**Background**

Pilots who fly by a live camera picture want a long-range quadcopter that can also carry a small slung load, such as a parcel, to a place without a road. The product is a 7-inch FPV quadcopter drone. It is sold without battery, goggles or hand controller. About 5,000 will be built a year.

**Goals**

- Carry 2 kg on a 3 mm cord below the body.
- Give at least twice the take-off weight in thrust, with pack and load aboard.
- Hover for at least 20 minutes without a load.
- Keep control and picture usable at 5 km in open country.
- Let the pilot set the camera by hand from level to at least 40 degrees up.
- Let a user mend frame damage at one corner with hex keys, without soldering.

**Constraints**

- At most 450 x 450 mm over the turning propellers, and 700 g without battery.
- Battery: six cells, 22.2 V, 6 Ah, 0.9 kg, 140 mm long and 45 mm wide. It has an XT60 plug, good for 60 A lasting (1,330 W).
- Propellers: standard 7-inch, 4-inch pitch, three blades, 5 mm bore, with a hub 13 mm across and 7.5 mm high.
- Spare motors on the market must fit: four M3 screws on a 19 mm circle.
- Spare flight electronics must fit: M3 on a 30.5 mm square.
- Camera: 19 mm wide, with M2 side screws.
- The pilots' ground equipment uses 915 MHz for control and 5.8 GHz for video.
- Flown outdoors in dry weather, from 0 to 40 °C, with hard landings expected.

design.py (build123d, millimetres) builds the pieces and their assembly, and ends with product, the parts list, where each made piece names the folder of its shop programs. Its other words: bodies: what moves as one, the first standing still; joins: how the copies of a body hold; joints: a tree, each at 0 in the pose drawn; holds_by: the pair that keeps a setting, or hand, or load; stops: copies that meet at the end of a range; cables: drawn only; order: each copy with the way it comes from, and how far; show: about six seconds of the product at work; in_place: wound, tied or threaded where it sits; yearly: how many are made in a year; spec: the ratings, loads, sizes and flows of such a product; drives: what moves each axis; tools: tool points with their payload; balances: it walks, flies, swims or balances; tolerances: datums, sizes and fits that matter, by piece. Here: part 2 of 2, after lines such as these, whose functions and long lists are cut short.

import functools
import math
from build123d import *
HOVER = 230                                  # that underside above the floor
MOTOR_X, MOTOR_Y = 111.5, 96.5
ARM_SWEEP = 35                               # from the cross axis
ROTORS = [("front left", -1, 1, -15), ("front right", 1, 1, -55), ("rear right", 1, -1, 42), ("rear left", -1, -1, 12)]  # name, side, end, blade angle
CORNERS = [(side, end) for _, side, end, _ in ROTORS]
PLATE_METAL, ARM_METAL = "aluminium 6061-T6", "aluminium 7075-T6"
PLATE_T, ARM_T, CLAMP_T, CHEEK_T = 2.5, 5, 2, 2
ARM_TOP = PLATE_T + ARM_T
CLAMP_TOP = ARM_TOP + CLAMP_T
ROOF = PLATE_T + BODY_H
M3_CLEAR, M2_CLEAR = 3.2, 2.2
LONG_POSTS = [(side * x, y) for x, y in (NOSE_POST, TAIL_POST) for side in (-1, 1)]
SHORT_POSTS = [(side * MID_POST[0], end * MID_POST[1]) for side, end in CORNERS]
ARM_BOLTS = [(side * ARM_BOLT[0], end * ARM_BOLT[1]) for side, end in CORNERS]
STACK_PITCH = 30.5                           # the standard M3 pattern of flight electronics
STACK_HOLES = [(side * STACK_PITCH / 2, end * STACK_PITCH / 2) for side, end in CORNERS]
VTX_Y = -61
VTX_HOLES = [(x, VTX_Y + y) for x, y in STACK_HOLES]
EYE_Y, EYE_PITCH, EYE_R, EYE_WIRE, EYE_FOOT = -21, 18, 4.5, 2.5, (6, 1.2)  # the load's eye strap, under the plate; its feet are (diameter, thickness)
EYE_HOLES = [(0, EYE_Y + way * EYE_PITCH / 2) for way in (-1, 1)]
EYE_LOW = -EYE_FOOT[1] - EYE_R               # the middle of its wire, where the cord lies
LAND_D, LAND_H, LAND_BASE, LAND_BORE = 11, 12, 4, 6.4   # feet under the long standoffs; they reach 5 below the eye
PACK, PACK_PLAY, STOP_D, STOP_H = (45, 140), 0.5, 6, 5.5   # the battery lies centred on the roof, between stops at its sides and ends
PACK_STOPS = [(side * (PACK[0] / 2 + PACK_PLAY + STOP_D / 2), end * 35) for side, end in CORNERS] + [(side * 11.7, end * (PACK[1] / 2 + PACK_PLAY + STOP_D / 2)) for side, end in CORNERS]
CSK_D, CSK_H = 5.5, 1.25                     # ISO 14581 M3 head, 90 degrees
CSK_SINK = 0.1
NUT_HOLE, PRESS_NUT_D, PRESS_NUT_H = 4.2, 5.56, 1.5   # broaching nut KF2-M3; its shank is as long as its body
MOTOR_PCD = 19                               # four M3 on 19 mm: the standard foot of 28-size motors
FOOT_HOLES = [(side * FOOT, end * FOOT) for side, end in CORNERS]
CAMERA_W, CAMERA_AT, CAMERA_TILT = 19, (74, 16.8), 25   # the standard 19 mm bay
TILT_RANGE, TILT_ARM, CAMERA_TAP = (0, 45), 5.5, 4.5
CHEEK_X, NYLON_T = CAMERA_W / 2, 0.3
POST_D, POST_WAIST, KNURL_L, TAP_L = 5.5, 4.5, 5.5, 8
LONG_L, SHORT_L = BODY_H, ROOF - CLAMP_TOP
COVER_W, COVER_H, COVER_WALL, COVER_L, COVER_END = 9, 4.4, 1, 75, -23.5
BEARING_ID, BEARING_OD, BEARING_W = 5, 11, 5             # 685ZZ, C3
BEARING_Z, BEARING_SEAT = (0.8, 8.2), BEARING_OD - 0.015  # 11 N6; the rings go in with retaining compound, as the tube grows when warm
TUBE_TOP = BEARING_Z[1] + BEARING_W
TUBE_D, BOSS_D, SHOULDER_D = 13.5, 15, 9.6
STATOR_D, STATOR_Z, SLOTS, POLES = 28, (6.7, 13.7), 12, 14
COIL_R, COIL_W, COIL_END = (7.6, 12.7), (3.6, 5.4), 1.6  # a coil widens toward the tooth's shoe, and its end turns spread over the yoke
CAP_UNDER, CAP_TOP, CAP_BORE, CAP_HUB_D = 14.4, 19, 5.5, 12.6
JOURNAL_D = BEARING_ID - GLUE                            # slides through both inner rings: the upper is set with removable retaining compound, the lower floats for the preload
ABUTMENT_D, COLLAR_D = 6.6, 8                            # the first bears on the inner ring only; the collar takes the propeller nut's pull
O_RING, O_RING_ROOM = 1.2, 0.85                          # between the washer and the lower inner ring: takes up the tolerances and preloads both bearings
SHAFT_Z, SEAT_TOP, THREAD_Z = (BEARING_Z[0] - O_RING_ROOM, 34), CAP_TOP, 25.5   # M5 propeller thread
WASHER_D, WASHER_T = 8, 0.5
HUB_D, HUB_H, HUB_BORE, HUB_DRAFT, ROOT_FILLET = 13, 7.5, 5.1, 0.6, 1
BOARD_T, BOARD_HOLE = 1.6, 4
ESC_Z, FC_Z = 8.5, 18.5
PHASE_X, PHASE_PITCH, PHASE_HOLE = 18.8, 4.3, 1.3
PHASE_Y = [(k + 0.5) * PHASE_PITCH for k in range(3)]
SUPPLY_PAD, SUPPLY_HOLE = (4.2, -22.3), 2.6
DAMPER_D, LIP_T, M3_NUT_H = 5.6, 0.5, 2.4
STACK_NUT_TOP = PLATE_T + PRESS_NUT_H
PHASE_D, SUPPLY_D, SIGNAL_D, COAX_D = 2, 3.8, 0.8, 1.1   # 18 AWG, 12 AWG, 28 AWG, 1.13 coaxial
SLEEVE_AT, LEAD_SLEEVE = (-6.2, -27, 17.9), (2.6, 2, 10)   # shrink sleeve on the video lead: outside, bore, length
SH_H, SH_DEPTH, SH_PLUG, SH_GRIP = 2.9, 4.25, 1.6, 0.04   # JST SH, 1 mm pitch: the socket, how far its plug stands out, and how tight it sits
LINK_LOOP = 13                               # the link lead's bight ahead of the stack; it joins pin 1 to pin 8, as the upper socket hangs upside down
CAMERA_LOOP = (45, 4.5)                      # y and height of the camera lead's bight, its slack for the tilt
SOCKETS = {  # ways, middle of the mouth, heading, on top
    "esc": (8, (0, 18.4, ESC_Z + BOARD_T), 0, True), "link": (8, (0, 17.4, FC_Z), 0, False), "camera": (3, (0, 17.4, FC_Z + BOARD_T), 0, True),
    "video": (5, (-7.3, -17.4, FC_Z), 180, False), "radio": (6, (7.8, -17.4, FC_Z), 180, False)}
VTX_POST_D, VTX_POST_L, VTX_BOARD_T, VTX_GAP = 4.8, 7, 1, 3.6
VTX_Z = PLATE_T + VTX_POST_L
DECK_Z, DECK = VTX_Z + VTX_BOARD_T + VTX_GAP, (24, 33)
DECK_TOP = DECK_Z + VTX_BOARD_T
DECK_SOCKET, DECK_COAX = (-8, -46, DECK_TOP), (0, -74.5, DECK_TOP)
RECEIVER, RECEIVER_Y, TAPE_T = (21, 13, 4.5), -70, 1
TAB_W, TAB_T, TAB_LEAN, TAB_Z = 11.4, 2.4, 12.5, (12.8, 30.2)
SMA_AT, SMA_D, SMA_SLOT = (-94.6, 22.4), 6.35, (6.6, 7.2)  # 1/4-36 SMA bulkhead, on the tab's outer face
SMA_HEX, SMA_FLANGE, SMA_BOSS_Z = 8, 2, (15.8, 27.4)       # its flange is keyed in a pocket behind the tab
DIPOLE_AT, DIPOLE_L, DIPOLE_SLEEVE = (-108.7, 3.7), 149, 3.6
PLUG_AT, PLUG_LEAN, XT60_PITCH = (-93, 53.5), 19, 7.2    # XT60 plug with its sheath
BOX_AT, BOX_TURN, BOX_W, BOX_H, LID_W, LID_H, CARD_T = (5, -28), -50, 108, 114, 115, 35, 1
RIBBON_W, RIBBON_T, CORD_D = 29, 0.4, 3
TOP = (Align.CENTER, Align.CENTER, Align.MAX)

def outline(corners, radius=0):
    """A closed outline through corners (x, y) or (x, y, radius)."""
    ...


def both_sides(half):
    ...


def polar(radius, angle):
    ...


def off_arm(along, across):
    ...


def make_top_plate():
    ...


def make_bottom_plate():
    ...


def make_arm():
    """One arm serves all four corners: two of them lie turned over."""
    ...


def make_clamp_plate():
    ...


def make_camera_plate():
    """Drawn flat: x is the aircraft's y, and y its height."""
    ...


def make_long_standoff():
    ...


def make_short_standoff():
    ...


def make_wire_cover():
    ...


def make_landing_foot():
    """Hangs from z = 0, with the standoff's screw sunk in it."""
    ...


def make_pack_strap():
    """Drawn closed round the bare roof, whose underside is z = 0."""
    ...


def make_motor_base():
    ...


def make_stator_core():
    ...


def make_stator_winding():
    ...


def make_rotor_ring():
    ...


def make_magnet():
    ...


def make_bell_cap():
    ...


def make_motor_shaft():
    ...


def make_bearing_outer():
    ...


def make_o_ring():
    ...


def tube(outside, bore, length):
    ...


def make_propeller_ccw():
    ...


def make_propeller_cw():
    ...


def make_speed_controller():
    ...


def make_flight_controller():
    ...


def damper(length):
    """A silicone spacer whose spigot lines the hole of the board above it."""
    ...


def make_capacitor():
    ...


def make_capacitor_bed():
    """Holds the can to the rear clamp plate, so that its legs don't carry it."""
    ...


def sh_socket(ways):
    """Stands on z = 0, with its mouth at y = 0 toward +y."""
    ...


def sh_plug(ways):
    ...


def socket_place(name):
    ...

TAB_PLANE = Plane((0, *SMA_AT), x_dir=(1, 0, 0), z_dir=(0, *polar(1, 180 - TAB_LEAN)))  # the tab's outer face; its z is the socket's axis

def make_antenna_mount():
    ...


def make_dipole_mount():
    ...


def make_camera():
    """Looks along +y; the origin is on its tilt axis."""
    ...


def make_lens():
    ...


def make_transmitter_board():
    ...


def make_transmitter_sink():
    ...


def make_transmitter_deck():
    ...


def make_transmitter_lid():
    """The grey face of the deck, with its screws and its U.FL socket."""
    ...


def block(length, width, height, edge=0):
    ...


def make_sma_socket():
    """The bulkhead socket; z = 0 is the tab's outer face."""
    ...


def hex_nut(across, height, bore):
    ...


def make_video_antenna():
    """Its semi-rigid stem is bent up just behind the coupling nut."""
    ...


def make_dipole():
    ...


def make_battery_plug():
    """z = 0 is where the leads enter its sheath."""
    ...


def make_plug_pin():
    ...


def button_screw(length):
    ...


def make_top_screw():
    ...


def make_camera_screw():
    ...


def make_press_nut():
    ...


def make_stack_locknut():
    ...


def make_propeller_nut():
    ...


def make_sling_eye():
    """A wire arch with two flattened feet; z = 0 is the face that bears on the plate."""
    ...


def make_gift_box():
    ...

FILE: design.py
def make_gift_box_lid():
    with BuildPart() as lid:
        Box(LID_W, LID_W, LID_H, align=TOP)
        fillet(lid.edges().group_by(Axis.Z)[-1], 1.5)
        with Locations((0, 0, -CARD_T)):
            Box(LID_W - 2 * CARD_T, LID_W - 2 * CARD_T, LID_H, align=TOP, mode=Mode.SUBTRACT)
    return lid.part


def band(points, closed=False):
    """The edge-on section of ribbon that follows a smooth line."""
    line = Edge.make_spline(points, periodic=closed)
    steps = [k / 24 for k in range(24 if closed else 25)]
    sides = [[line @ t + (line % t).cross(Vector(0, 0, way * RIBBON_T / 2)) for t in steps] for way in (1, -1)]
    if closed:
        inner, outer = sorted((Wire([Edge.make_spline(s, periodic=True)]) for s in sides), key=lambda w: w.length)
        return Face(outer, [inner])
    return Face(Wire([Edge.make_spline(sides[0]), Edge.make_line(sides[0][-1], sides[1][-1]), Edge.make_spline(sides[1]), Edge.make_line(sides[1][0], sides[0][0])]))


def make_ribbon():
    """z = 0 is the top of the lid."""
    def wrap(t):
        return outline(both_sides([(LID_W / 2 + t, t), (LID_W / 2 + t, -LID_H - t), (BOX_W / 2 + t, -LID_H - 14), (BOX_W / 2 + t, -BOX_H - t)]))
    loop = band([(3, 0), (20, 9), (44, 21), (62, 13), (66, -2), (56, -17), (36, -17), (18, -7)], closed=True)
    with BuildPart() as ribbon:
        for plane in (Plane.XZ, Plane.YZ):
            extrude(plane * (wrap(RIBBON_T) - wrap(0)), RIBBON_W / 2, both=True)
        with Locations((0, 0, 7.5)):
            Sphere(7.4)
        for heading, rise, roll in ((205, 24, -14), (28, 11, 10)):
            extrude(Pos(0, 0, 9) * Rot(0, 0, heading) * Rot(0, -rise, 0) * Rot(roll, 0, 0) * loop, 6, both=True)
        for heading, line in ((222, [(3, 7), (25, 9), (55, 5), (92, 3)]), (-22, [(3, 7), (25, 9), (52, 6), (69, -3), (78, -20)])):
            end = Vector(line[-1])
            along = (end - Vector(line[-2])).normalized()
            tail = Solid.extrude(Pos(0, 0, -7) * band(line), (0, 0, 14))
            add(Rot(0, 0, heading) * Plane.XZ.location * tail.split(Plane(end - along * 11, z_dir=along + Vector(0, 0, 1.5)), Keep.BOTTOM))  # cut on the slant
    return ribbon.part


def make_sling_cord():
    """A bight through the eye; both ends are tied to the ribbon."""
    wrap = (EYE_WIRE + CORD_D) / 2
    low = BOX_H + 2 * RIBBON_T - HOVER
    ends = [Vector(BOX_AT[0] + dx, BOX_AT[1] + dy, low) for dx, dy in ((-4, 17), (1.5, -13))]
    bight = both_sides([(-wrap, EYE_Y, EYE_LOW - wrap), (-wrap, EYE_Y, EYE_LOW + wrap)])
    with BuildPart() as cord:
        with BuildLine() as way:
            FilletPolyline(ends[0], ends[0] + Vector(0, 0, 6), *bight, ends[1] + Vector(0, 0, 6), ends[1], radius=wrap - 0.1)
        with BuildSketch(Plane(ends[0])):
            Circle(CORD_D / 2)
        sweep(path=way.wire())
    return cord.part


# ---------------------------------------------------------------- places
def at(x=0, y=0, z=0):
    return Pos(x, y, HOVER + z)


UNDER = Rot(180, 0, 0)
HEADINGS = [math.degrees(math.atan2(end * math.sin(math.radians(ARM_SWEEP)), side * math.cos(math.radians(ARM_SWEEP)))) for side, end in CORNERS]
MOTORS = [at(side * MOTOR_X, end * MOTOR_Y, ARM_TOP) * Rot(0, 0, heading) for (side, end), heading in zip(CORNERS, HEADINGS)]
BELLS = [at(side * MOTOR_X, end * MOTOR_Y, ARM_TOP) * Rot(0, 0, angle) for _, side, end, angle in ROTORS]
CAMERA = at(0, *CAMERA_AT) * Rot(CAMERA_TILT, 0, 0)
CAMERA_SEATS = [CAMERA * Pos(side * (CHEEK_X + CHEEK_T), 0, z) * Rot(0, side * 90, 0) for side in (-1, 1) for z in (0, -TILT_ARM)]
SMA = at() * TAB_PLANE.location
PLUG = at(0, *PLUG_AT) * Rot(PLUG_LEAN, 0, 0)
GIFT = Pos(*BOX_AT, RIBBON_T) * Rot(0, 0, BOX_TURN)
SMA_NUT_H = 1.6

if __name__ == "__main__":
    arm, clamp_plate, camera_plate, wire_cover = make_arm(), make_clamp_plate(), make_camera_plate(), make_wire_cover()
    long_standoff, short_standoff = make_long_standoff(), make_short_standoff()
    base, core, winding, ring, magnet = make_motor_base(), make_stator_core(), make_stator_winding(), make_rotor_ring(), make_magnet()
    cap, shaft, outer_ring, inner_ring = make_bell_cap(), make_motor_shaft(), make_bearing_outer(), tube(6.9, BEARING_ID, BEARING_W)
    washer, o_ring, propeller_nut, press_nut = tube(WASHER_D, M3_CLEAR, WASHER_T), make_o_ring(), make_propeller_nut(), make_press_nut()
    m3 = {length: button_screw(length) for length in (4, 6, 8, 12, 16, 25)}
    top_screw, camera_screw, camera_washer, stack_locknut = make_top_screw(), make_camera_screw(), tube(5, M2_CLEAR, NYLON_T), make_stack_locknut()
    low_damper, high_damper = damper(ESC_Z - STACK_NUT_TOP), damper(FC_Z - ESC_Z - BOARD_T)
    damper_washer, post, pin = tube(DAMPER_D, 3, LIP_T), tube(VTX_POST_D, 3, VTX_POST_L), make_plug_pin()
    landing_foot, pack_stop = make_landing_foot(), tube(STOP_D, M3_CLEAR, STOP_H)
    assembly = Compound(children=[
        at() * make_bottom_plate(),  # Bottom plate-1
        *[m * (Pos(0, 0, -ARM_T) if side == end else UNDER) * arm for m, (side, end) in zip(MOTORS, CORNERS)],  # Arm
        *[at(z=ARM_TOP) * Rot(0, 0, turn) * clamp_plate for turn in (0, 180)],  # Clamp plate
        *[at(x, y, CLAMP_TOP) * press_nut for x, y in ARM_BOLTS],  # Press nut
        *[at(x, y, PLATE_T) * press_nut for x, y in STACK_HOLES],  # Press nut
        *[at(x, y) * UNDER * m3[12] for x, y in ARM_BOLTS],  # Arm bolt, thread lock
        *[at(x, y) * UNDER * m3[16] for x, y in SHORT_POSTS],  # Root bolt, thread lock
        *[at(x, y, CLAMP_TOP) * short_standoff for x, y in SHORT_POSTS],  # Short standoff
        *[at(x, y, PLATE_T) * long_standoff for x, y in LONG_POSTS],  # Long standoff
        *[at(x, y) * landing_foot for x, y in LONG_POSTS],  # Landing foot
        *[at(x, y, -LAND_BASE) * UNDER * m3[12] for x, y in LONG_POSTS],  # Standoff screw, thread lock
        at(z=ROOF) * make_top_plate(),  # Top plate-1
        *[at(x, y, ROOF + PLATE_T - CSK_SINK) * top_screw for x, y in LONG_POSTS + SHORT_POSTS],  # Top screw, thread lock
        *[at(x, y, ROOF + PLATE_T) * pack_stop for x, y in PACK_STOPS],  # Pack stop
        *[at(x, y, ROOF + PLATE_T + STOP_H) * m3[8] for x, y in PACK_STOPS],  # Stop screw, thread lock
        at(z=ROOF) * make_pack_strap(),  # Pack strap-1
        *[m * Pos(COVER_END - COVER_L, 0, 0) * wire_cover for m in MOTORS],  # Wire cover
        *[m * base for m in MOTORS],  # Motor base
        *[m * Pos(x, y, -ARM_T) * UNDER * m3[8] for m in MOTORS for x, y in FOOT_HOLES],  # Motor screw, thread lock
        *[m * core for m in MOTORS],  # Motor stator
        *[m * winding for m in MOTORS],  # Motor winding
        *[m * Pos(0, 0, z) * outer_ring for m in MOTORS for z in BEARING_Z],  # Bearing outer ring
        *[b * Pos(0, 0, z) * inner_ring for b in BELLS for z in BEARING_Z],  # Bearing inner ring
        *[b * shaft for b in BELLS],  # Motor shaft
        *[b * cap for b in BELLS],  # Bell cap
        *[b * ring for b in BELLS],  # Rotor ring
        *[b * Rot(0, 0, 360 * k / POLES) * magnet for b in BELLS for k in range(POLES)],  # Magnet
        *[b * Pos(0, 0, SHAFT_Z[0] + O_RING_ROOM / 2) * o_ring for b in BELLS],  # Preload O-ring
        *[b * Pos(0, 0, SHAFT_Z[0] - WASHER_T) * washer for b in BELLS],  # Shaft washer
        *[b * Pos(0, 0, SHAFT_Z[0] - WASHER_T) * UNDER * m3[4] for b in BELLS],  # Shaft screw, thread lock
        *[b * Pos(0, 0, CAP_TOP) * make_propeller_cw() for b in BELLS[0::2]],  # Propeller CW
        *[b * Pos(0, 0, CAP_TOP) * make_propeller_ccw() for b in BELLS[1::2]],  # Propeller CCW
        *[b * Pos(0, 0, CAP_TOP + HUB_H) * propeller_nut for b in BELLS],  # Prop locknut
        *[at(x, y) * UNDER * m3[25] for x, y in STACK_HOLES],  # Stack screw, thread lock
        *[at(x, y, STACK_NUT_TOP) * low_damper for x, y in STACK_HOLES],  # Lower damper
        at(z=ESC_Z) * make_speed_controller(),  # Speed controller board-1
        at() * make_capacitor(),  # Capacitor-1
        at() * make_capacitor_bed(),  # Capacitor bed-1
        *[at(x, y, ESC_Z + BOARD_T) * high_damper for x, y in STACK_HOLES],  # Upper damper
        at(z=FC_Z) * make_flight_controller(),  # Flight controller board-1
        *[at(x, y, FC_Z + BOARD_T) * damper_washer for x, y in STACK_HOLES],  # Damper washer
        *[at(x, y, FC_Z + BOARD_T + LIP_T) * stack_locknut for x, y in STACK_HOLES],  # Stack locknut
        *[at() * socket_place(name) * sh_socket(8) for name in ("esc", "link")],  # Link socket
        *[at() * socket_place(name) * sh_plug(8) for name in ("esc", "link")],  # Link plug
        at() * socket_place("camera") * sh_socket(3),  # Camera socket-1
        at() * socket_place("camera") * sh_plug(3),  # Camera plug-1
        at() * socket_place("video") * sh_socket(5),  # Video socket-1
        at() * socket_place("video") * sh_plug(5),  # Video plug-1
        at() * socket_place("radio") * sh_socket(6),  # Radio socket-1
        at() * socket_place("radio") * sh_plug(6),  # Radio plug-1
        at(*DECK_SOCKET) * sh_plug(4),  # Transmitter plug-1
        at(*SLEEVE_AT) * Rot(90, 0, 0) * tube(*LEAD_SLEEVE),  # Lead sleeve-1
        *[at(x) * Plane.YZ.location * camera_plate for x in (-CHEEK_X - CHEEK_T, CHEEK_X)],  # Camera plate
        CAMERA * make_camera(),  # Camera-1
        CAMERA * make_lens(),  # Camera lens-1
        *[seat * camera_washer for seat in CAMERA_SEATS],  # Camera washer
        *[seat * Pos(0, 0, NYLON_T) * camera_screw for seat in CAMERA_SEATS],  # Camera screw, nylon patch
        *[at(x, y, PLATE_T) * post for x, y in VTX_HOLES],  # Transmitter post
        *[at(x, y) * UNDER * m3[6] for x, y in VTX_HOLES],  # Post screw, thread lock
        at(0, VTX_Y, VTX_Z) * make_transmitter_board(),  # Video transmitter-1
        at(0, VTX_Y, VTX_Z + VTX_BOARD_T) * make_transmitter_sink(),  # Transmitter heat sink-1
        at(0, VTX_Y, DECK_Z) * make_transmitter_deck(),  # Transmitter deck-1
        at(0, VTX_Y, DECK_TOP) * make_transmitter_lid(),  # Transmitter face-1
        at(0, VTX_Y - 2, DECK_TOP + 0.2) * block(22, 17, 0.5),  # Transmitter shield-1
        at(*DECK_SOCKET) * sh_socket(4),  # Transmitter socket-1
        *[at(x, y, VTX_Z + VTX_BOARD_T) * m3[4] for x, y in VTX_HOLES],  # Transmitter screw, thread lock
        at(0, RECEIVER_Y, PLATE_T) * block(RECEIVER[0] - 2, RECEIVER[1] - 3, TAPE_T),  # Receiver tape-1
        at(0, RECEIVER_Y, PLATE_T + TAPE_T) * block(*RECEIVER, 1.2),  # Receiver-1
        at(z=PLATE_T) * make_dipole_mount(),  # Dipole mount-1
        at(0, DIPOLE_AT[0], PLATE_T + DIPOLE_AT[1]) * make_dipole(),  # Dipole antenna-1
        at() * make_antenna_mount(),  # Antenna mount-1
        SMA * make_sma_socket(),  # SMA socket-1
        SMA * hex_nut(SMA_HEX, SMA_NUT_H, SMA_D),  # SMA nut-1
        SMA * Pos(0, 0, SMA_NUT_H) * make_video_antenna(),  # Video antenna-1
        PLUG * make_battery_plug(),  # Battery plug-1
        *[PLUG * Pos(side * XT60_PITCH / 2, 0, 0) * pin for side in (-1, 1)],  # Battery plug pin
        at(0, EYE_Y) * make_sling_eye(),  # Sling eye-1
        *[at(x, y, -EYE_FOOT[1]) * UNDER * m3[4] for x, y in EYE_HOLES],  # Eye screw, thread lock
        GIFT * make_gift_box(),  # Gift box-1
        GIFT * Pos(0, 0, BOX_H) * make_gift_box_lid(),  # Gift box lid-1
        GIFT * Pos(0, 0, BOX_H) * make_ribbon(),  # Ribbon-1
        at() * make_sling_cord(),  # Sling cord-1
    ])


# ---------------------------------------------------------------- wiring
def xyz(v):
    return [round(c, 3) for c in Vector(v)]


def point(place, *p):
    return (place * Pos(*p)).position


def cable(d, colour, corners, bodies=("frame", "frame"), bend=6):
    """A lead that runs straight between corners and rounds each on a radius of bend diameters, as far as its legs allow."""
    points = [Vector(c) + Vector(0, 0, HOVER) for c in corners]
    legs = [b - a for a, b in zip(points, points[1:])]
    turns = [0, *[math.tan(math.radians(a.get_angle(b)) / 2) for a, b in zip(legs, legs[1:])], 0]
    stations = [(points[0], legs[0])]
    for k in range(1, len(points) - 1):
        radius = min(bend * d, *[0.98 * legs[j].length / (turns[j] + turns[j + 1]) for j in (k - 1, k)])
        before, after = legs[k - 1].normalized(), legs[k].normalized()
        arc = [(points[k] - before * (radius * turns[k]), before), (points[k] + after * (radius * turns[k]), after)]
        if turns[k] > 0.4:
            arc.insert(1, (points[k] + (after - before).normalized() * (radius * (math.hypot(1, turns[k]) - 1)), before + after))
        for place, way in arc:
            if (place - stations[-1][0]).length > 0.5 * d:
                stations.append((place, way))
    if (points[-1] - stations[-1][0]).length < 0.5 * d:
        stations.pop()
    stations.append((points[-1], legs[-1]))
    return {"d": d, "finish": f"{colour} plastic", "through": [[bodies[k > 1], xyz(p), xyz(way.normalized())] for k, (p, way) in enumerate(stations)]}


def pin_at(name, k):
    """Where wire k, counted from the aircraft's left, leaves the plug in a socket."""
    p = point(socket_place(name), 0, SH_PLUG, SH_H / 2)
    return p.X + k - (SOCKETS[name][0] - 1) / 2, p.Y, p.Z


ESC_TOP = ESC_Z + BOARD_T


def phase_lead(side, end, k):
    """From the winding along the arm, over the clamp plate, round the inside of the stack post and out to pad 2 - k."""
    across, lie, high = (k - 1) * 2.1, ARM_TOP + PHASE_D / 2 + 0.05, ESC_TOP + 2.6
    inside = 10.9 - 2.1 * k
    corners = [(*off_arm(-10.6, across), ARM_TOP + STATOR_Z[0] - COIL_END - 0.7), (*off_arm(-17.5, across), lie), (*off_arm(-93, across), lie), (*off_arm(-101.5, across), CLAMP_TOP + 1.2),
               (*off_arm(-110, across + 0.9), high), (inside, 22.6 + 1.1 * k, high + 0.9 * k), (inside, PHASE_Y[2 - k] - 0.3, high + 0.5 * k),
               (PHASE_X, PHASE_Y[2 - k], ESC_TOP + PHASE_D / 2)]
    return cable(PHASE_D, "black", [(side * x, end * y, z) for x, y, z in corners], bend=3.1)


def supply_lead(side, colour):
    """Under the capacitor, up over the transmitter, between the webs of the antenna mount, and out through the top plate's fork."""
    x, low, high = side * SUPPLY_PAD[0], ESC_TOP + SUPPLY_D / 2, DECK_TOP + 6.1
    return cable(SUPPLY_D, colour, [(x, SUPPLY_PAD[1], low), (x, -39, low), (side * 2.4, -46.4, high), (side * 2.9, -86.8, high),
                                    (side * 3.2, -86.8, PLUG_AT[1] - 6.2 / math.tan(math.radians(PLUG_LEAN))), (side * XT60_PITCH / 2, *PLUG_AT)], bend=3.1)


def link_wire(k):
    a, b = pin_at("esc", k), pin_at("link", k)
    return cable(SIGNAL_D, ("red", "black")[k] if k < 2 else "light grey", [a, (a[0], a[1] + LINK_LOOP, a[2]), (b[0], a[1] + LINK_LOOP, b[2]), b])


def camera_wire(k, colour):
    back, out = [point(Pos(0, *CAMERA_AT) * Rot(CAMERA_TILT, 0, 0), k - 1, y, -5) for y in (-7, -13)]
    x, y, z = pin_at("camera", k)
    return cable(SIGNAL_D, colour, [back, out, (x, *CAMERA_LOOP), (x, CAMERA_LOOP[0], z), (x, y, z)], ("camera", "frame"))


def video_wire(k, colour):
    x, y, z = pin_at("video", k)
    end = (DECK_SOCKET[0] + k - 1.5, DECK_SOCKET[1] + SH_PLUG, DECK_TOP + SH_H / 2)
    across, up = polar(SIGNAL_D * math.sqrt(0.5), (180, 90, 270, 0)[k])
    mouth = Vector(SLEEVE_AT) + (across, 0, up)
    return cable(SIGNAL_D, colour, [(x, y, z), (x, y - 1.5, z), mouth + (0, 1.5, 0), mouth - (0, LEAD_SLEEVE[2] + 1.5, 0), (end[0], end[1] + 1.5, end[2]), end])


def radio_wire(k, colour):
    x, y, z = pin_at("radio", k + 1)  # the outer two ways stay empty
    gap, down, low = (5.85 + 0.25 * k, 16.5 + 0.8 * k), 6.3 + 0.9 * k, PLATE_T + TAPE_T + RECEIVER[2] / 2
    return cable(SIGNAL_D, colour, [(x, y, z), (x, -25, z), (gap[0], -32.5, gap[1]), (gap[0], -37, gap[1]), (down, -43, 16.8), (down, -43, low), (down, RECEIVER_Y + RECEIVER[1] / 2, low)])


def coaxial_leads():
    ferrule, lead = [point(TAB_PLANE.location, 0, 0, -TAB_T - z) for z in (4.4, 7)]
    x, y, z = DECK_COAX
    low, high = PLATE_T + 2.4, PLATE_T + DIPOLE_AT[1]
    return [cable(COAX_D, "black", [(x, y - 1.1, z + 1.3), (x, y - 4.5, z + 1.3), lead, ferrule]),
            cable(COAX_D, "black", [(0, RECEIVER_Y - RECEIVER[1] / 2, low), (0, -93, low), (0, -98, high), (0, DIPOLE_AT[0] + 8, high)])]


# ---------------------------------------------------------------- product
def copies(name, first=1, last=None):
    return [f"{name}-{k}" for k in range(first, (last or first) + 1)]


def of_motor(name, n, each=1):
    return copies(name, each * (n - 1) + 1, each * n)


def propeller_of(n):
    return f"Propeller {'CW' if n % 2 else 'CCW'}-{(n + 1) // 2}"


def thread(male, d, pitch, start, end):
    return {"male": male, "d": d, "pitch": pitch, "from": start, "to": end}


def m3_thread(male, z0, z1):
    return thread(male, 3, 0.5, [0, 0, z0], [0, 0, z1])


def made(folder, material, finish, **more):
    return {"folder": folder, "material": material, "finish": finish, **more}


def bought(name, finish, material, grams, **more):
    return {"bought": name, "finish": finish, "material": material, "grams": grams, **more}


def standard(name, finish="blackened steel"):
    return {"bought": name, "finish": finish}


def put(names, way, travel=30, **more):
    return {"put": names, "from": xyz(way), "travel": travel, **more}


def group(name, steps, way, travel=40):
    return [{"group": name, "steps": steps}, put(["@" + name], way, travel)]


UP, DOWN, FORE, AFT = (0, 0, 1), (0, 0, -1), (0, 1, 0), (0, -1, 0)
FOUR = range(1, 5)
CARBON, CARBON_FACE, BLACK, SMOKE = "#2e2e31 anodised", "#6b6b70 anodised", "#141416 anodised", "#6e6b6b plastic"
GUNMETAL = "#75757a anodised"
STATOR = "wound stator 2807 of a brushless motor, 12 slots, 1300 KV, 22.2 V 44 A"
TRANSMITTER = "video transmitter 5.8 GHz 2.5 W, 7 to 28 V"
FPV_CAMERA, XT60_PLUG = "FPV camera 19 mm, 1500 TVL, 5 V", "XT60H-M battery plug 60 A"
SMA_PITCH = 25.4 / 36


def motor_steps(n):
    # Each bell is balanced with a dab of putty before it goes on; the putty is left out
    outer, inner = of_motor("Bearing outer ring", n, 2), of_motor("Bearing inner ring", n, 2)
    bell = [{"put": [f"Bell cap-{n}"]}, put([f"Motor shaft-{n}"], DOWN), put([f"Rotor ring-{n}"], DOWN), put(of_motor("Magnet", n, POLES), DOWN)]
    return group(f"motor {n}", [
        {"put": [f"Motor base-{n}"]}, put([outer[0], inner[0]], DOWN), put([outer[1], inner[1]], UP), put([f"Motor stator-{n}", f"Motor winding-{n}"], UP),
        *group(f"bell {n}", bell, UP), *[put([f"{name}-{n}"], DOWN) for name in ("Preload O-ring", "Shaft washer", "Shaft screw, thread lock")]], UP)


def motor_joins(n):
    base, ring, shaft, cap = [f"{name}-{n}" for name in ("Motor base", "Rotor ring", "Motor shaft", "Bell cap")]
    return [[f"Motor stator-{n}", base, "glue"], [shaft, cap, "press"], [ring, cap, "glue"], *[[m, ring, "glue"] for m in of_motor("Magnet", n, POLES)],
            *[[b, base, "press"] for b in of_motor("Bearing outer ring", n, 2)], [f"Bearing inner ring-{2 * n}", shaft, "glue"]]


def rotor_body(n):
    return [propeller_of(n), *of_motor("Magnet", n, POLES), *of_motor("Bearing inner ring", n, 2),
            *[f"{name}-{n}" for name in ("Motor shaft", "Bell cap", "Rotor ring", "Preload O-ring", "Shaft washer", "Shaft screw, thread lock", "Prop locknut")]]


def spin(turns, bias=(1, 1, 1, 1)):
    return {f"{name} rotor": side * end * 360 * turns * share for (name, side, end, _), share in zip(ROTORS, bias)}


product = {
    "name": "7-inch FPV quadcopter drone",
    "yearly": 5000,
    "pieces": {
        "Bottom plate": made("bottom_plate", PLATE_METAL, CARBON),
        "Top plate": made("top_plate", PLATE_METAL, CARBON_FACE),
        "Arm": made("arm", ARM_METAL, CARBON),
        "Clamp plate": made("clamp_plate", PLATE_METAL, CARBON),
        "Camera plate": made("camera_plate", PLATE_METAL, CARBON),
        "Long standoff": made("long_standoff", "aluminium 6061-T6", GUNMETAL, threads=[m3_thread(False, 0, TAP_L), m3_thread(False, LONG_L, LONG_L - TAP_L)]),
        "Short standoff": made("short_standoff", "aluminium 6061-T6", GUNMETAL, threads=[m3_thread(False, 0, TAP_L), m3_thread(False, SHORT_L, SHORT_L - TAP_L)]),
        "Wire cover": made("wire_cover", "PC", "#d4d6d9 plastic"),
        "Motor base": made("motor_base", "aluminium 6061-T6", BLACK),
        "Bell cap": made("bell_cap", "aluminium 6061-T6", BLACK),
        "Rotor ring": made("rotor_ring", "mild steel S235", "#141416 paint"),
        "Motor shaft": made("motor_shaft", "stainless steel 304", "stainless steel"),
        "Antenna mount": made("antenna_mount", "TPU", "#1d1d20 plastic"),
        "Dipole mount": made("dipole_mount", "TPU", "#1d1d20 plastic"),
        "Speed controller board": made("speed_controller", "FR4", "#1c1c1e plastic"),
        "Flight controller board": made("flight_controller", "FR4", "#1c1c1e plastic"),
        "Propeller CW": bought("three-blade propeller 7 x 4, clockwise, 5 mm bore", SMOKE, "PC", 8),
        "Propeller CCW": bought("three-blade propeller 7 x 4, anticlockwise, 5 mm bore", SMOKE, "PC", 8),
        "Motor stator": bought(STATOR, "dark grey paint", "electrical steel M270-35A", 14),
        "Motor winding": bought(STATOR, "copper", "copper", 9.5),
        "Magnet": bought("arc magnet N52SH 7.5 x 5.4 x 1.2", "nickel", "neodymium", 0.36),
        "Bearing outer ring": {"bought": "BEARING 685"},
        "Bearing inner ring": {"bought": "BEARING 685"},
        "Preload O-ring": standard(f"ORING {BEARING_ID}x{O_RING}", "black rubber"),
        "Shaft washer": bought("shim washer 3.2 x 8 x 0.5", "stainless steel", "stainless steel 304", 0.17),
        "Shaft screw, thread lock": standard("ISO7380 M3x4"),
        "Motor screw, thread lock": standard("ISO7380 M3x8"),
        "Standoff screw, thread lock": standard("ISO7380 M3x12"),
        "Arm bolt, thread lock": standard("ISO7380 M3x12"),
        "Root bolt, thread lock": standard("ISO7380 M3x16"),
        "Stack screw, thread lock": standard("ISO7380 M3x25"),
        "Post screw, thread lock": standard("ISO7380 M3x6"),
        "Eye screw, thread lock": standard("ISO7380 M3x4", "stainless steel"),
        "Transmitter screw, thread lock": standard("ISO7380 M3x4", "stainless steel"),
        "Camera screw, nylon patch": standard("ISO4762 M2x6"),
        "Camera washer": standard("NYLON M2", "black plastic"),
        "Stack locknut": standard("ISO10511 M3"),
        "Press nut": bought("knurled broaching nut KF2-M3", "blackened steel", "steel", 0.3, threads=[m3_thread(False, PRESS_NUT_H, -PRESS_NUT_H)]),
        "Top screw, thread lock": bought("countersunk socket screw M3 x 8, small head 5.5", "#8a8886 paint", "stainless steel 304", 0.5, threads=[m3_thread(True, -CSK_H, -8)]),
        "Prop locknut": bought("flanged nylon-insert nut DIN 6926 M5", "blackened steel", "steel", 2.2, threads=[thread(False, 5, 0.8, [0, 0, 0], [0, 0, 7.1])]),
        "Sling eye": bought("wire eye strap 2.5 mm, holes 18 apart", "stainless steel", "stainless steel 316", 1.1),
        "Landing foot": bought("polyurethane foot 11 x 12 with steel bush, M3", "black rubber", "TPU", 1.5),
        "Pack stop": bought("nylon spacer 3.2 x 6 x 5.5", "black plastic", "PA6", 0.13),
        "Stop screw, thread lock": standard("ISO7380 M3x8"),
        "Pack strap": bought("rubberised hook-and-loop strap 20 x 300", "#1d1d20 paint", "fabric", 7),
        "Lead sleeve": bought("shrink sleeve 3.2 x 10", "black rubber", "PVC", 0.03),
        "Lower damper": bought("silicone stack damper M3 x 4.5", "black rubber", "silicone", 0.1),
        "Upper damper": bought("silicone stack damper M3 x 8.4", "black rubber", "silicone", 0.18),
        "Damper washer": bought("silicone washer 3 x 5.6 x 0.5", "black rubber", "silicone", 0.01),
        "Capacitor bed": bought("bead of polyurethane staking adhesive", "black rubber", "TPU", 0.15),
        "Capacitor": bought("polymer capacitor 1000 uF 35 V 10 x 20, 10 mOhm, sleeved legs", "black plastic", "aluminium", 2.6),
        "Link socket": bought("JST SH socket SM08B-SRSS-TB", "white plastic", "PA6", 0.2),
        "Link plug": bought("JST SH plug SHR-08V", "white plastic", "PA6", 0.1),
        "Camera socket": bought("JST SH socket SM03B-SRSS-TB", "white plastic", "PA6", 0.1),
        "Camera plug": bought("JST SH plug SHR-03V", "white plastic", "PA6", 0.05),
        "Video socket": bought("JST SH socket SM05B-SRSS-TB", "white plastic", "PA6", 0.12),
        "Video plug": bought("JST SH plug SHR-05V", "white plastic", "PA6", 0.06),
        "Radio socket": bought("JST SH socket SM06B-SRSS-TB", "white plastic", "PA6", 0.14),
        "Radio plug": bought("JST SH plug SHR-06V", "white plastic", "PA6", 0.07),
        "Transmitter plug": bought("JST SH plug SHR-04V", "white plastic", "PA6", 0.05),
        "Camera": bought(FPV_CAMERA, "#232327 plastic", "ABS", 7, threads=[
            thread(False, 2, 0.4, [side * CAMERA_W / 2, 0, z], [side * (CAMERA_W / 2 - CAMERA_TAP), 0, z]) for side in (-1, 1) for z in (0, -TILT_ARM)]),
        "Camera lens": bought(FPV_CAMERA, "#2b2b2e paint", "glass", 3),
        "Transmitter post": bought("round spacer M3 x 7, tapped through", BLACK, "aluminium 6061-T6", 0.2, threads=[m3_thread(False, 0, VTX_POST_L)]),
        "Video transmitter": bought(TRANSMITTER, "#9a9a58 plastic", "FR4", 6),
        "Transmitter heat sink": bought(TRANSMITTER, BLACK, "aluminium 6061-T6", 6),
        "Transmitter deck": bought(TRANSMITTER, "#9a9a58 plastic", "FR4", 4.5),
        "Transmitter face": bought(TRANSMITTER, "#55555a paint", "FR4", 1),
        "Transmitter shield": bought(TRANSMITTER, "brass", "brass C260", 1.6),
        "Transmitter socket": bought(TRANSMITTER, "white plastic", "PA6", 0.1),
        "Receiver": bought("radio receiver 915 MHz 5 V, in shrink sleeve", "#5a1515 plastic", "FR4", 2),
        "Receiver tape": bought("double-sided foam tape 19 x 10 x 1", "black rubber", "foam", 0.1),
        "Dipole antenna": bought("T dipole antenna 915 MHz", "#1a1a1c plastic", "PVC", 3.5),
        "SMA socket": bought("SMA bulkhead socket with pigtail", "gold", "brass C360", 2.5, threads=[thread(True, SMA_D, SMA_PITCH, [0, 0, 6], [0, 0, -TAB_T])]),
        "SMA nut": bought("SMA panel nut 1/4-36", "gold", "brass C360", 0.3, threads=[thread(False, SMA_D, SMA_PITCH, [0, 0, 0], [0, 0, SMA_NUT_H])]),
        "Video antenna": bought("video antenna 5.8 GHz SMA", "#2c2c2f plastic", "ABS", 8, threads=[thread(False, SMA_D, SMA_PITCH, [0, 0, 0], [0, 0, 4.4])]),
        "Battery plug": bought(XT60_PLUG, "#222225 plastic", "PA6", 2.2),
        "Battery plug pin": bought(XT60_PLUG, "gold", "brass C360", 1.3),
        "Gift box": bought("card gift box", "#e2364a paint", "card", 30, prop=True),
        "Gift box lid": bought("card gift box lid", "#e2364a paint", "card", 14, prop=True),
        "Ribbon": bought("satin ribbon with bow", "#f4dfd6 paint", "fabric", 4),
        "Sling cord": bought("twisted cord 3 mm", "#c98f3c paint", "fabric", 1),
    },
    "bodies": {"frame": ["Bottom plate-1"], **{f"{name} bell": rotor_body(n) for n, (name, *_) in enumerate(ROTORS, 1)},
               "camera": ["Camera-1", "Camera lens-1", *copies("Camera screw, nylon patch", 1, 4), *copies("Camera washer", 1, 4)]},

    "joins": [
        *[join for n in FOUR for join in motor_joins(n)],
        *[[f"Press nut-{n}", f"Clamp plate-{(n + 1) // 2}", "press"] for n in FOUR],
        *[[nut, "Bottom plate-1", "press"] for nut in copies("Press nut", 5, 8)],
        *[[plate, "Bottom plate-1", "press"] for plate in copies("Camera plate", 1, 2)],
        *[[f"Wire cover-{n}", f"Arm-{n}", "snap"] for n in FOUR],
        *[[part, "Speed controller board-1", "solder"] for part in ("Capacitor-1", "Link socket-1")],
        *[["Capacitor bed-1", part, "glue"] for part in ("Capacitor-1", "Clamp plate-2")],
        *[[part, "Flight controller board-1", "solder"] for part in ("Link socket-2", "Camera socket-1", "Video socket-1", "Radio socket-1")],
        # The signal plugs hold by their friction ribs and pull out by hand
        *[[f"{name} plug-{k}", f"{name} socket-{k}", "press"] for name, k in (("Link", 1), ("Link", 2), ("Camera", 1), ("Video", 1), ("Radio", 1))],
        ["Transmitter plug-1", "Transmitter socket-1", "press"],
        ["Receiver tape-1", "Bottom plate-1", "glue"], ["Receiver-1", "Receiver tape-1", "glue"],
        ["Dipole antenna-1", "Dipole mount-1", "snap"],
        ["Pack strap-1", "Top plate-1", "tie"],
        ["Sling cord-1", "Ribbon-1", "tie"], ["Sling cord-1", "Sling eye-1", "tie"],
    ],
    "joints": [
        *[{"name": f"{name} rotor", "type": "hinge", "on": "frame", "moves": f"{name} bell", "at": xyz(point(m, 0, 0, TUBE_TOP / 2)), "axis": [0, 0, 1]}
          for (name, *_), m in zip(ROTORS, MOTORS)],
        {"name": "camera tilt", "type": "hinge", "on": "frame", "moves": "camera", "at": xyz(CAMERA.position), "axis": [1, 0, 0],
         "range": [angle - CAMERA_TILT for angle in TILT_RANGE], "holds_by": ["Camera washer-1", "Camera plate-1"]},
    ],
    "stops": [{"joint": "camera tilt", "at": angle - CAMERA_TILT, "between": ["Camera screw, nylon patch-2", "Camera plate-1"]} for angle in TILT_RANGE],
    # Direct drive: 0.0073 N m an ampere, 25 A lasting and 44 A peak; unloaded, 1300 rpm a volt at 22.2 V
    "drives": [{"joint": f"{name} rotor", "by": [f"Motor stator-{n}", f"Rotor ring-{n}"], "rated": 0.18, "peak": 0.32, "speed": 28860 * 6, "brake": False}
               for n, (name, *_) in enumerate(ROTORS, 1)],
    "tools": [{"on": "Sling eye-1", "at": [0, EYE_Y, HOVER + EYE_LOW], "payload_kg": 2}],
    "balances": True,
    # Rails
    #   22.2 V (25.2 V full), 60 A lasting, 176 A burst: six-cell pack, XT60 plug, 12 AWG pair
    #   battery, 0.8 A: speed controller, eight-way link, flight controller; from there 0.65 A at most (12 W at 19 V) by four wires in a five-way plug to the video transmitter
    #   5 V, 0.6 A: converter on the flight controller, to the camera (three-way lead), the receiver (four wires in a six-way plug) and the 3.3 V regulator
    #   10 V and 3.3 V, 0.1 A each: two step-down converters on the speed controller, for its gate drivers and its controllers
    # Motors: each has a six-MOSFET bridge and three 18 AWG leads (44 A peak); its throttle comes over the link, its position from the back-EMF.
    # Sensors: gyro and barometer on the flight controller; the current shunt reports over the link. Both antennas hang on coaxial leads.
    # There is no brake, encoder, fuse, fan or stop button: the radio's disarm switch, the failsafe and the plug stop the motors,
    # and the propellers' wash cools the motors and the boards.
    # The MOSFETs have 1.8 mOhm: at 25 A in all four bridges they lose 9 W cold, and the hot board 21 W with switching, shunts and copper.
    # The wash (5 K/W) and the fourteen leads (5 K/W) carry that off with a rise of about 55 K. The capacitor loses 1.4 W at 12 A of ripple.
    "cables": [
        *[phase_lead(side, end, k) for side, end in CORNERS for k in range(3)],
        supply_lead(-1, "red"), supply_lead(1, "black"),
        *[link_wire(k) for k in range(8)],
        *[camera_wire(k, colour) for k, colour in enumerate(("red", "black", "yellow"))],
        *[video_wire(k, colour) for k, colour in enumerate(("orange", "red", "green", "black"))],
        *[radio_wire(k, colour) for k, colour in enumerate(("red", "black", "white", "yellow"))],
        *coaxial_leads(),
    ],
    "order": [
        {"put": ["Bottom plate-1"]},
        put(copies("Press nut", 5, 8), UP), put(copies("Stack screw, thread lock", 1, 4), DOWN),
        # The bolts stand in the plate first, on a nest, and are the pilots of the arms and the clamp plates
        put(copies("Root bolt, thread lock", 1, 4), DOWN), put(copies("Arm bolt, thread lock", 1, 4), DOWN), *[put([f"Arm-{n}"], UP) for n in FOUR],
        *[step for k in (1, 2) for step in group(f"clamp {k}", [{"put": [f"Clamp plate-{k}"]}, put(of_motor("Press nut", k, 2), UP)], UP)],
        put(copies("Short standoff", 1, 4), UP), put(copies("Landing foot", 1, 4), DOWN), put(copies("Standoff screw, thread lock", 1, 4), DOWN), put(copies("Long standoff", 1, 4), UP),
        put(copies("Post screw, thread lock", 1, 4), DOWN), put(copies("Transmitter post", 1, 4), UP),
        *[step for n in FOUR for step in (*motor_steps(n), put(of_motor("Motor screw, thread lock", n, 4), DOWN))],
        put(copies("Lower damper", 1, 4), UP),
        *group("speed controller", [{"put": ["Speed controller board-1"]}, put(["Link socket-1"], UP), put(["Link plug-1"], FORE, 6)], UP),
        put(["Capacitor-1"], UP), {"put": ["Capacitor bed-1"], "in_place": "poured"}, put(copies("Upper damper", 1, 4), UP),
        *group("flight controller", [{"put": ["Flight controller board-1"]}, put(["Camera socket-1"], UP), put(["Link socket-2", "Video socket-1", "Radio socket-1"], DOWN),
                                     put(["Video plug-1", "Radio plug-1"], AFT, 6)], UP),
        put(copies("Damper washer", 1, 4), UP), put(copies("Stack locknut", 1, 4), UP), put(["Link plug-2", "Camera plug-1"], FORE, 6),
        put(["Receiver tape-1"], UP), put(["Receiver-1"], UP),
        put(["Video transmitter-1", *[f"Transmitter {part}-1" for part in ("heat sink", "deck", "face", "shield", "socket")]], UP),
        put(copies("Transmitter screw, thread lock", 1, 4), UP), put(["Transmitter plug-1"], FORE, 4), {"put": ["Lead sleeve-1"], "in_place": "threaded"},
        *group("camera", [{"put": ["Camera-1", "Camera lens-1"]}, put(["Camera plate-1"], (-1, 0, 0)), put(["Camera plate-2"], (1, 0, 0)),
                          *[put(copies(name, k, k + 1), (side, 0, 0)) for k, side in ((1, -1), (3, 1)) for name in ("Camera washer", "Camera screw, nylon patch")]], UP),
        *group("dipole", [{"put": ["Dipole mount-1"]}, put(["Dipole antenna-1"], DOWN, 10)], UP),
        *group("video socket", [{"put": ["Antenna mount-1"]}, put(["SMA socket-1"], -TAB_PLANE.z_dir, 20), put(["SMA nut-1"], TAB_PLANE.z_dir)], UP),
        put(["Video antenna-1"], TAB_PLANE.z_dir),
        put(copies("Wire cover", 1, 4), UP), put(["Top plate-1"], UP, 12), put(copies("Top screw, thread lock", 1, 8), UP),
        put(copies("Pack stop", 1, 8), UP), put(copies("Stop screw, thread lock", 1, 8), UP), {"put": ["Pack strap-1"], "in_place": "tied"},
        put(["Battery plug-1", *copies("Battery plug pin", 1, 2)], UP),  # it comes in with the speed controller, on its leads, and is bent into place here
        put([propeller_of(n) for n in FOUR], UP), put(copies("Prop locknut", 1, 4), UP),
        put(["Sling eye-1"], DOWN), put(copies("Eye screw, thread lock", 1, 2), DOWN),
        put(["Gift box-1"], DOWN), put(["Gift box lid-1"], UP, 40), {"put": ["Ribbon-1"], "in_place": "tied"}, {"put": ["Sling cord-1"], "in_place": "tied"},
    ],
    "show": [{"move": {"camera tilt": -24}, "seconds": 0.7}, {"move": spin(1), "seconds": 1}, {"move": spin(5), "seconds": 1.5, "steady": True},
             {"move": spin(9, (1, 1, 10 / 9, 10 / 9)), "seconds": 1.4, "steady": True}, {"move": spin(14, (1, 13 / 14, 15 / 14, 1)), "seconds": 1.4, "steady": True}],
    "tolerances": {
        "Motor base": {"features": [*[{"at": [BEARING_SEAT / 2, 0, z + BEARING_W / 2], "size": "JS6", "ra": 0.8} for z in BEARING_Z],
                                    *[{"at": [(SHOULDER_D + BEARING_SEAT) / 4, 0, z], "place": 0.03} for z in (BEARING_Z[0] + BEARING_W, BEARING_Z[1])]]},
        "Motor shaft": {"features": [{"at": [JOURNAL_D / 2, 0, TUBE_TOP / 2], "size": "js6"}, {"at": [(BEARING_ID + ABUTMENT_D) / 4, 0, TUBE_TOP], "place": 0.03}]}},
    "spec": {"grams": 650, "volts": 22.2, "watts": 1330, "mates": [["Motor base-1", f"PCD {MOTOR_PCD}"], ["Bottom plate-1", f"holes {STACK_PITCH}"]],
             "loads": [{"on": f"Motor base-{n}", "newtons": 24, "way": UP} for n in FOUR]},  # a motor's full thrust
}
